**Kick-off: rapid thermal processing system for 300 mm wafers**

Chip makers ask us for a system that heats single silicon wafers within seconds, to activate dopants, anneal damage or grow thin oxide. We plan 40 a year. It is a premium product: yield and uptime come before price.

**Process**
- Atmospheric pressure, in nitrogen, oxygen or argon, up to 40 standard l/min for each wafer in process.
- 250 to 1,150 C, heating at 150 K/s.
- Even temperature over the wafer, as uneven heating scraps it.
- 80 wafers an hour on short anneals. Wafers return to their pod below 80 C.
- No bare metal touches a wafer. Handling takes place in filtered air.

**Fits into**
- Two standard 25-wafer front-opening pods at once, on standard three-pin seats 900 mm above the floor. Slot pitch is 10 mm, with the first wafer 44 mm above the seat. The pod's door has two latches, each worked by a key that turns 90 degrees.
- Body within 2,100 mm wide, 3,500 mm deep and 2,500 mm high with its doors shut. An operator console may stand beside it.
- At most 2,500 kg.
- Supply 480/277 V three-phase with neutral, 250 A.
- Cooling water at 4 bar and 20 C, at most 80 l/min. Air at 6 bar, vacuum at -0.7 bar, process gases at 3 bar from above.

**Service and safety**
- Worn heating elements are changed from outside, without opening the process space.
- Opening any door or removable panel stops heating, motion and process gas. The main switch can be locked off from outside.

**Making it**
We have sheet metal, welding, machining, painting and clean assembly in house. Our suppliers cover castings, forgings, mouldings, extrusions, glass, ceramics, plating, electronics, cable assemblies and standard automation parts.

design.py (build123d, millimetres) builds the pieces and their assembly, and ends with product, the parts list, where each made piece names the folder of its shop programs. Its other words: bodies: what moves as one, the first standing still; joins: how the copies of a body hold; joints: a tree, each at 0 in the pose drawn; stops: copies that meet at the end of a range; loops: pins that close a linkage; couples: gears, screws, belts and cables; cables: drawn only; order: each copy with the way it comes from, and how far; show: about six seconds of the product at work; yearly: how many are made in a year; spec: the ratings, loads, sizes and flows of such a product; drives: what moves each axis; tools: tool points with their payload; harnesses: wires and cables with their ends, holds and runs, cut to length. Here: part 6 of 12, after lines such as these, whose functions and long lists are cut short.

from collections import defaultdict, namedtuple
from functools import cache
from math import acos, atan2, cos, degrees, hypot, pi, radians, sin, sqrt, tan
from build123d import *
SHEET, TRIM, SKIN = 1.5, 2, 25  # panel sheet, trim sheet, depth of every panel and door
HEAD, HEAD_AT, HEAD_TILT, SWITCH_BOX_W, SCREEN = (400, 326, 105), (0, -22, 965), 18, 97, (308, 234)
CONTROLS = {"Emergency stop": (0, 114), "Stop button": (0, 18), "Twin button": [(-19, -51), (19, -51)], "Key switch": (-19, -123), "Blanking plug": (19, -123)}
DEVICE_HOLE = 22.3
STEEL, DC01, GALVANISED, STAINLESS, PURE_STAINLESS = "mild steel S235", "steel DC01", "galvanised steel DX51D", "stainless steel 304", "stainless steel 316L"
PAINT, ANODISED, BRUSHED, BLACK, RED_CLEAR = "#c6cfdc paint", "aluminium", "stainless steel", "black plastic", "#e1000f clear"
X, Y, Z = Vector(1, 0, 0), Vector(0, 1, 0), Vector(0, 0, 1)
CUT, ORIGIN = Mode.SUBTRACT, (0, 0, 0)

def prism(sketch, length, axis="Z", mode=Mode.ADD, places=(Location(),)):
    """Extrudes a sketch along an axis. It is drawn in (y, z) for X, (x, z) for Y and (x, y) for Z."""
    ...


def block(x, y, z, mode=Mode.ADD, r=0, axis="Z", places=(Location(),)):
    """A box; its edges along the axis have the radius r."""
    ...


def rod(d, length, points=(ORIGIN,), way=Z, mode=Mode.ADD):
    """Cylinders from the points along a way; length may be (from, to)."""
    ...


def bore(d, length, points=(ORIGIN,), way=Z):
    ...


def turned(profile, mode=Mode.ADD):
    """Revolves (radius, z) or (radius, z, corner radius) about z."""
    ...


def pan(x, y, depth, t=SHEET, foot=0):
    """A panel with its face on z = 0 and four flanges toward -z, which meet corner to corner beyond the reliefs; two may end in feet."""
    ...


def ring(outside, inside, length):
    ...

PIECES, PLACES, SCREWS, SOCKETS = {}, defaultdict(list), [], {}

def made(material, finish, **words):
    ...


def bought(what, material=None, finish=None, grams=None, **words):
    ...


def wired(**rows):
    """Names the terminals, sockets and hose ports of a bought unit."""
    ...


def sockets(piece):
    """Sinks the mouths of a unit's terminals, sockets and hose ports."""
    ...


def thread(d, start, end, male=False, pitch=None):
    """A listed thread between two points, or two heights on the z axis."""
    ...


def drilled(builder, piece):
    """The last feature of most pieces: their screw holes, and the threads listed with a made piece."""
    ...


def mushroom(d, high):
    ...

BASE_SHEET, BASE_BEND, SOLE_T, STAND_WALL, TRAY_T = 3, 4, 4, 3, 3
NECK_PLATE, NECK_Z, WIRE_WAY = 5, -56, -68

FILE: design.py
def console_back(piece, w):
    with BuildPart() as p:
        pan(w - 2 * TRIM - 0.6, HEAD[1] - 2 * TRIM, 20, TRAY_T)
        drilled(p, piece)
    return p.part


@made(STAINLESS, BRUSHED)
def make_screen_back():
    return console_back("Screen back", HEAD[0])


@made(STAINLESS, BRUSHED)
def make_switch_box_back():
    return console_back("Switch box back", SWITCH_BOX_W)


@bought("open-frame touch screen 15 inch, 24 V 25 W", "glass", "#c9dcf0 plastic", 2900)
@wired(supply=("ferrule", (-30, 20, -56), -Y, 2, 6), link=("RJ45", (30, 20, -56), -Y))
def make_touch_screen():
    with BuildPart() as p:
        block(SCREEN[0] + 24, SCREEN[1] + 30, (-45, 0))
        block(SCREEN[0] + 64, 120, (TRIM - SKIN - 2, TRIM - SKIN))
        block(140, (20, 110), (-68, -45), r=4)  # its controller
        sockets("Touch screen")
        drilled(p, "Touch screen")
    return p.part


def control_points(*names):
    return [(*point, 0) for name in names for point in (CONTROLS[name] if isinstance(CONTROLS[name], list) else [CONTROLS[name]])]


@made(STAINLESS, BRUSHED)
def make_switch_box():
    with BuildPart() as p:
        pan(SWITCH_BOX_W, *HEAD[1:], TRIM)
        bore(DEVICE_HOLE, (-TRIM, 0), control_points(*CONTROLS))
        block((SWITCH_BOX_W / 2 - TRIM, SWITCH_BOX_W / 2), HEAD[1], (-HEAD[2], WIRE_WAY + 15), CUT)  # low against the screen housing
        drilled(p, "Switch box")
    return p.part


DEVICE_THREAD = [thread(22, 0, -14, True, 1)]
EMERGENCY = "emergency stop button 22 with yellow shroud, 2 NC 24 V"
STOP = "mushroom stop button 22 with shroud, 1 NC 24 V"
TWIN = "twin push button 22, on and off with lamp, 24 V"


CONTACT_BLOCK = wired(contacts=("ferrule", (0, 0, -48), -Z, 2, 6))


def device_stem(piece="Stop button"):
    rod(22, (-14, 0))
    block(14, 16, (-48, -14))
    sockets(piece)


@bought(EMERGENCY, "PA6", "#d09a14 plastic", 70, threads=DEVICE_THREAD)
@wired(contacts=("ferrule", (0, 0, -48), -Z, 4, 3.2))
def make_emergency_stop():
    with BuildPart() as p:
        turned([(0, 0), (42, 0), (42, 1.5), (24, 1.5), (24, 24), (21, 24), (21, 4), (0, 4)])
        device_stem("Emergency stop")
    return p.part


@bought(EMERGENCY, "PA6", "#c8203c plastic", 15)
def make_emergency_stop_knob():
    return mushroom(36, 28)


@bought(STOP, STAINLESS, "#24406a chrome", 120, threads=DEVICE_THREAD)
@CONTACT_BLOCK
def make_stop_button():
    with BuildPart() as p:
        turned([(0, 0), (25, 0), (25, 58), (23, 58), (23, 28), (0, 28)])
        device_stem()
    return p.part


@bought(STOP, "PA6", "#c8203c plastic", 12)
def make_stop_button_knob():
    return mushroom(30, 26)


@bought(TWIN, "PA6", "chrome", 40, threads=DEVICE_THREAD)
@CONTACT_BLOCK
def make_twin_button():
    with BuildPart() as p:
        block(30, 56, (0, 10), r=14.5)
        block(23, 12, (10, 13))
        device_stem()
    return p.part


def twin_key():
    with BuildPart() as p:
        prism([(-11.5, 6.5), (11.5, 6.5), (11.5, 24.5, 11), (-11.5, 24.5, 11)], (0, 3))
    return p.part


@bought(TWIN, "PA6", "#2f7a55 plastic", 2)
def make_on_key():
    return twin_key()


@bought(TWIN, "PA6", "#c8203c plastic", 2)
def make_off_key():
    return twin_key()


@bought("key switch 22, run and service, 24 V, with key and tag", "zinc", "chrome", 70, threads=DEVICE_THREAD)
@CONTACT_BLOCK
def make_key_switch():
    with BuildPart() as p:
        turned([(0, 0), (14.5, 0), (14.5, 8, 2), (9, 8), (9, 14), (0, 14)])
        block(2.5, 22, (13, 38), r=7, axis="X")
        block(8, (-52, -4), (29, 31), r=3)
        device_stem()
    return p.part


@bought("ring nut M22x1", "PA6", BLACK, 3, threads=[thread(22, 0, 6, pitch=1)])
def make_device_nut():
    return ring(29, 22, 6)


@made("acetal (POM)", "white plastic")
def make_stylus_holder():
    with BuildPart() as p:
        block((-12, 9), 18, (-28, 0), r=2)
        block((-5, 9), 18, (-28, -12), CUT)
        bore(9.2, (-12, 0))
        drilled(p, "Stylus holder")
    return p.part


@bought("touch screen stylus with tether", "ABS", "#d8d2d0 plastic", 10)
def make_stylus():
    with BuildPart() as p:
        turned([(0, -128), (1, -128), (3.5, -116), (4.5, -60), (4.5, 0), (6, 0), (6, 10, 2), (0, 10)])
    return p.part


# ---------------------------------------------------------------- parts list, in the order of assembly

BODIES, JOINS, JOINTS, STOPS, LOOPS, COUPLES, DRIVES = defaultdict(list, frame=[]), [], [], [], [], [], []
HANDS = {-1: "left", 1: "right"}
# The screws of the robot, the ports' drives and doors, the gates and the blower go in with medium-strength thread locker.


def last(piece):
    return f"{piece}-{len(PLACES[piece])}"


def nearest(piece, place):
    """The number, from 0, of that piece's copy which lies nearest."""
    return min(range(len(PLACES[piece])), key=lambda k: (PLACES[piece][k].position - place.position).length)


def near(piece, *point):
    return f"{piece}-{nearest(piece, Pos(*point)) + 1}"


def numbers(vector):
    return [round(v, 5) for v in vector]
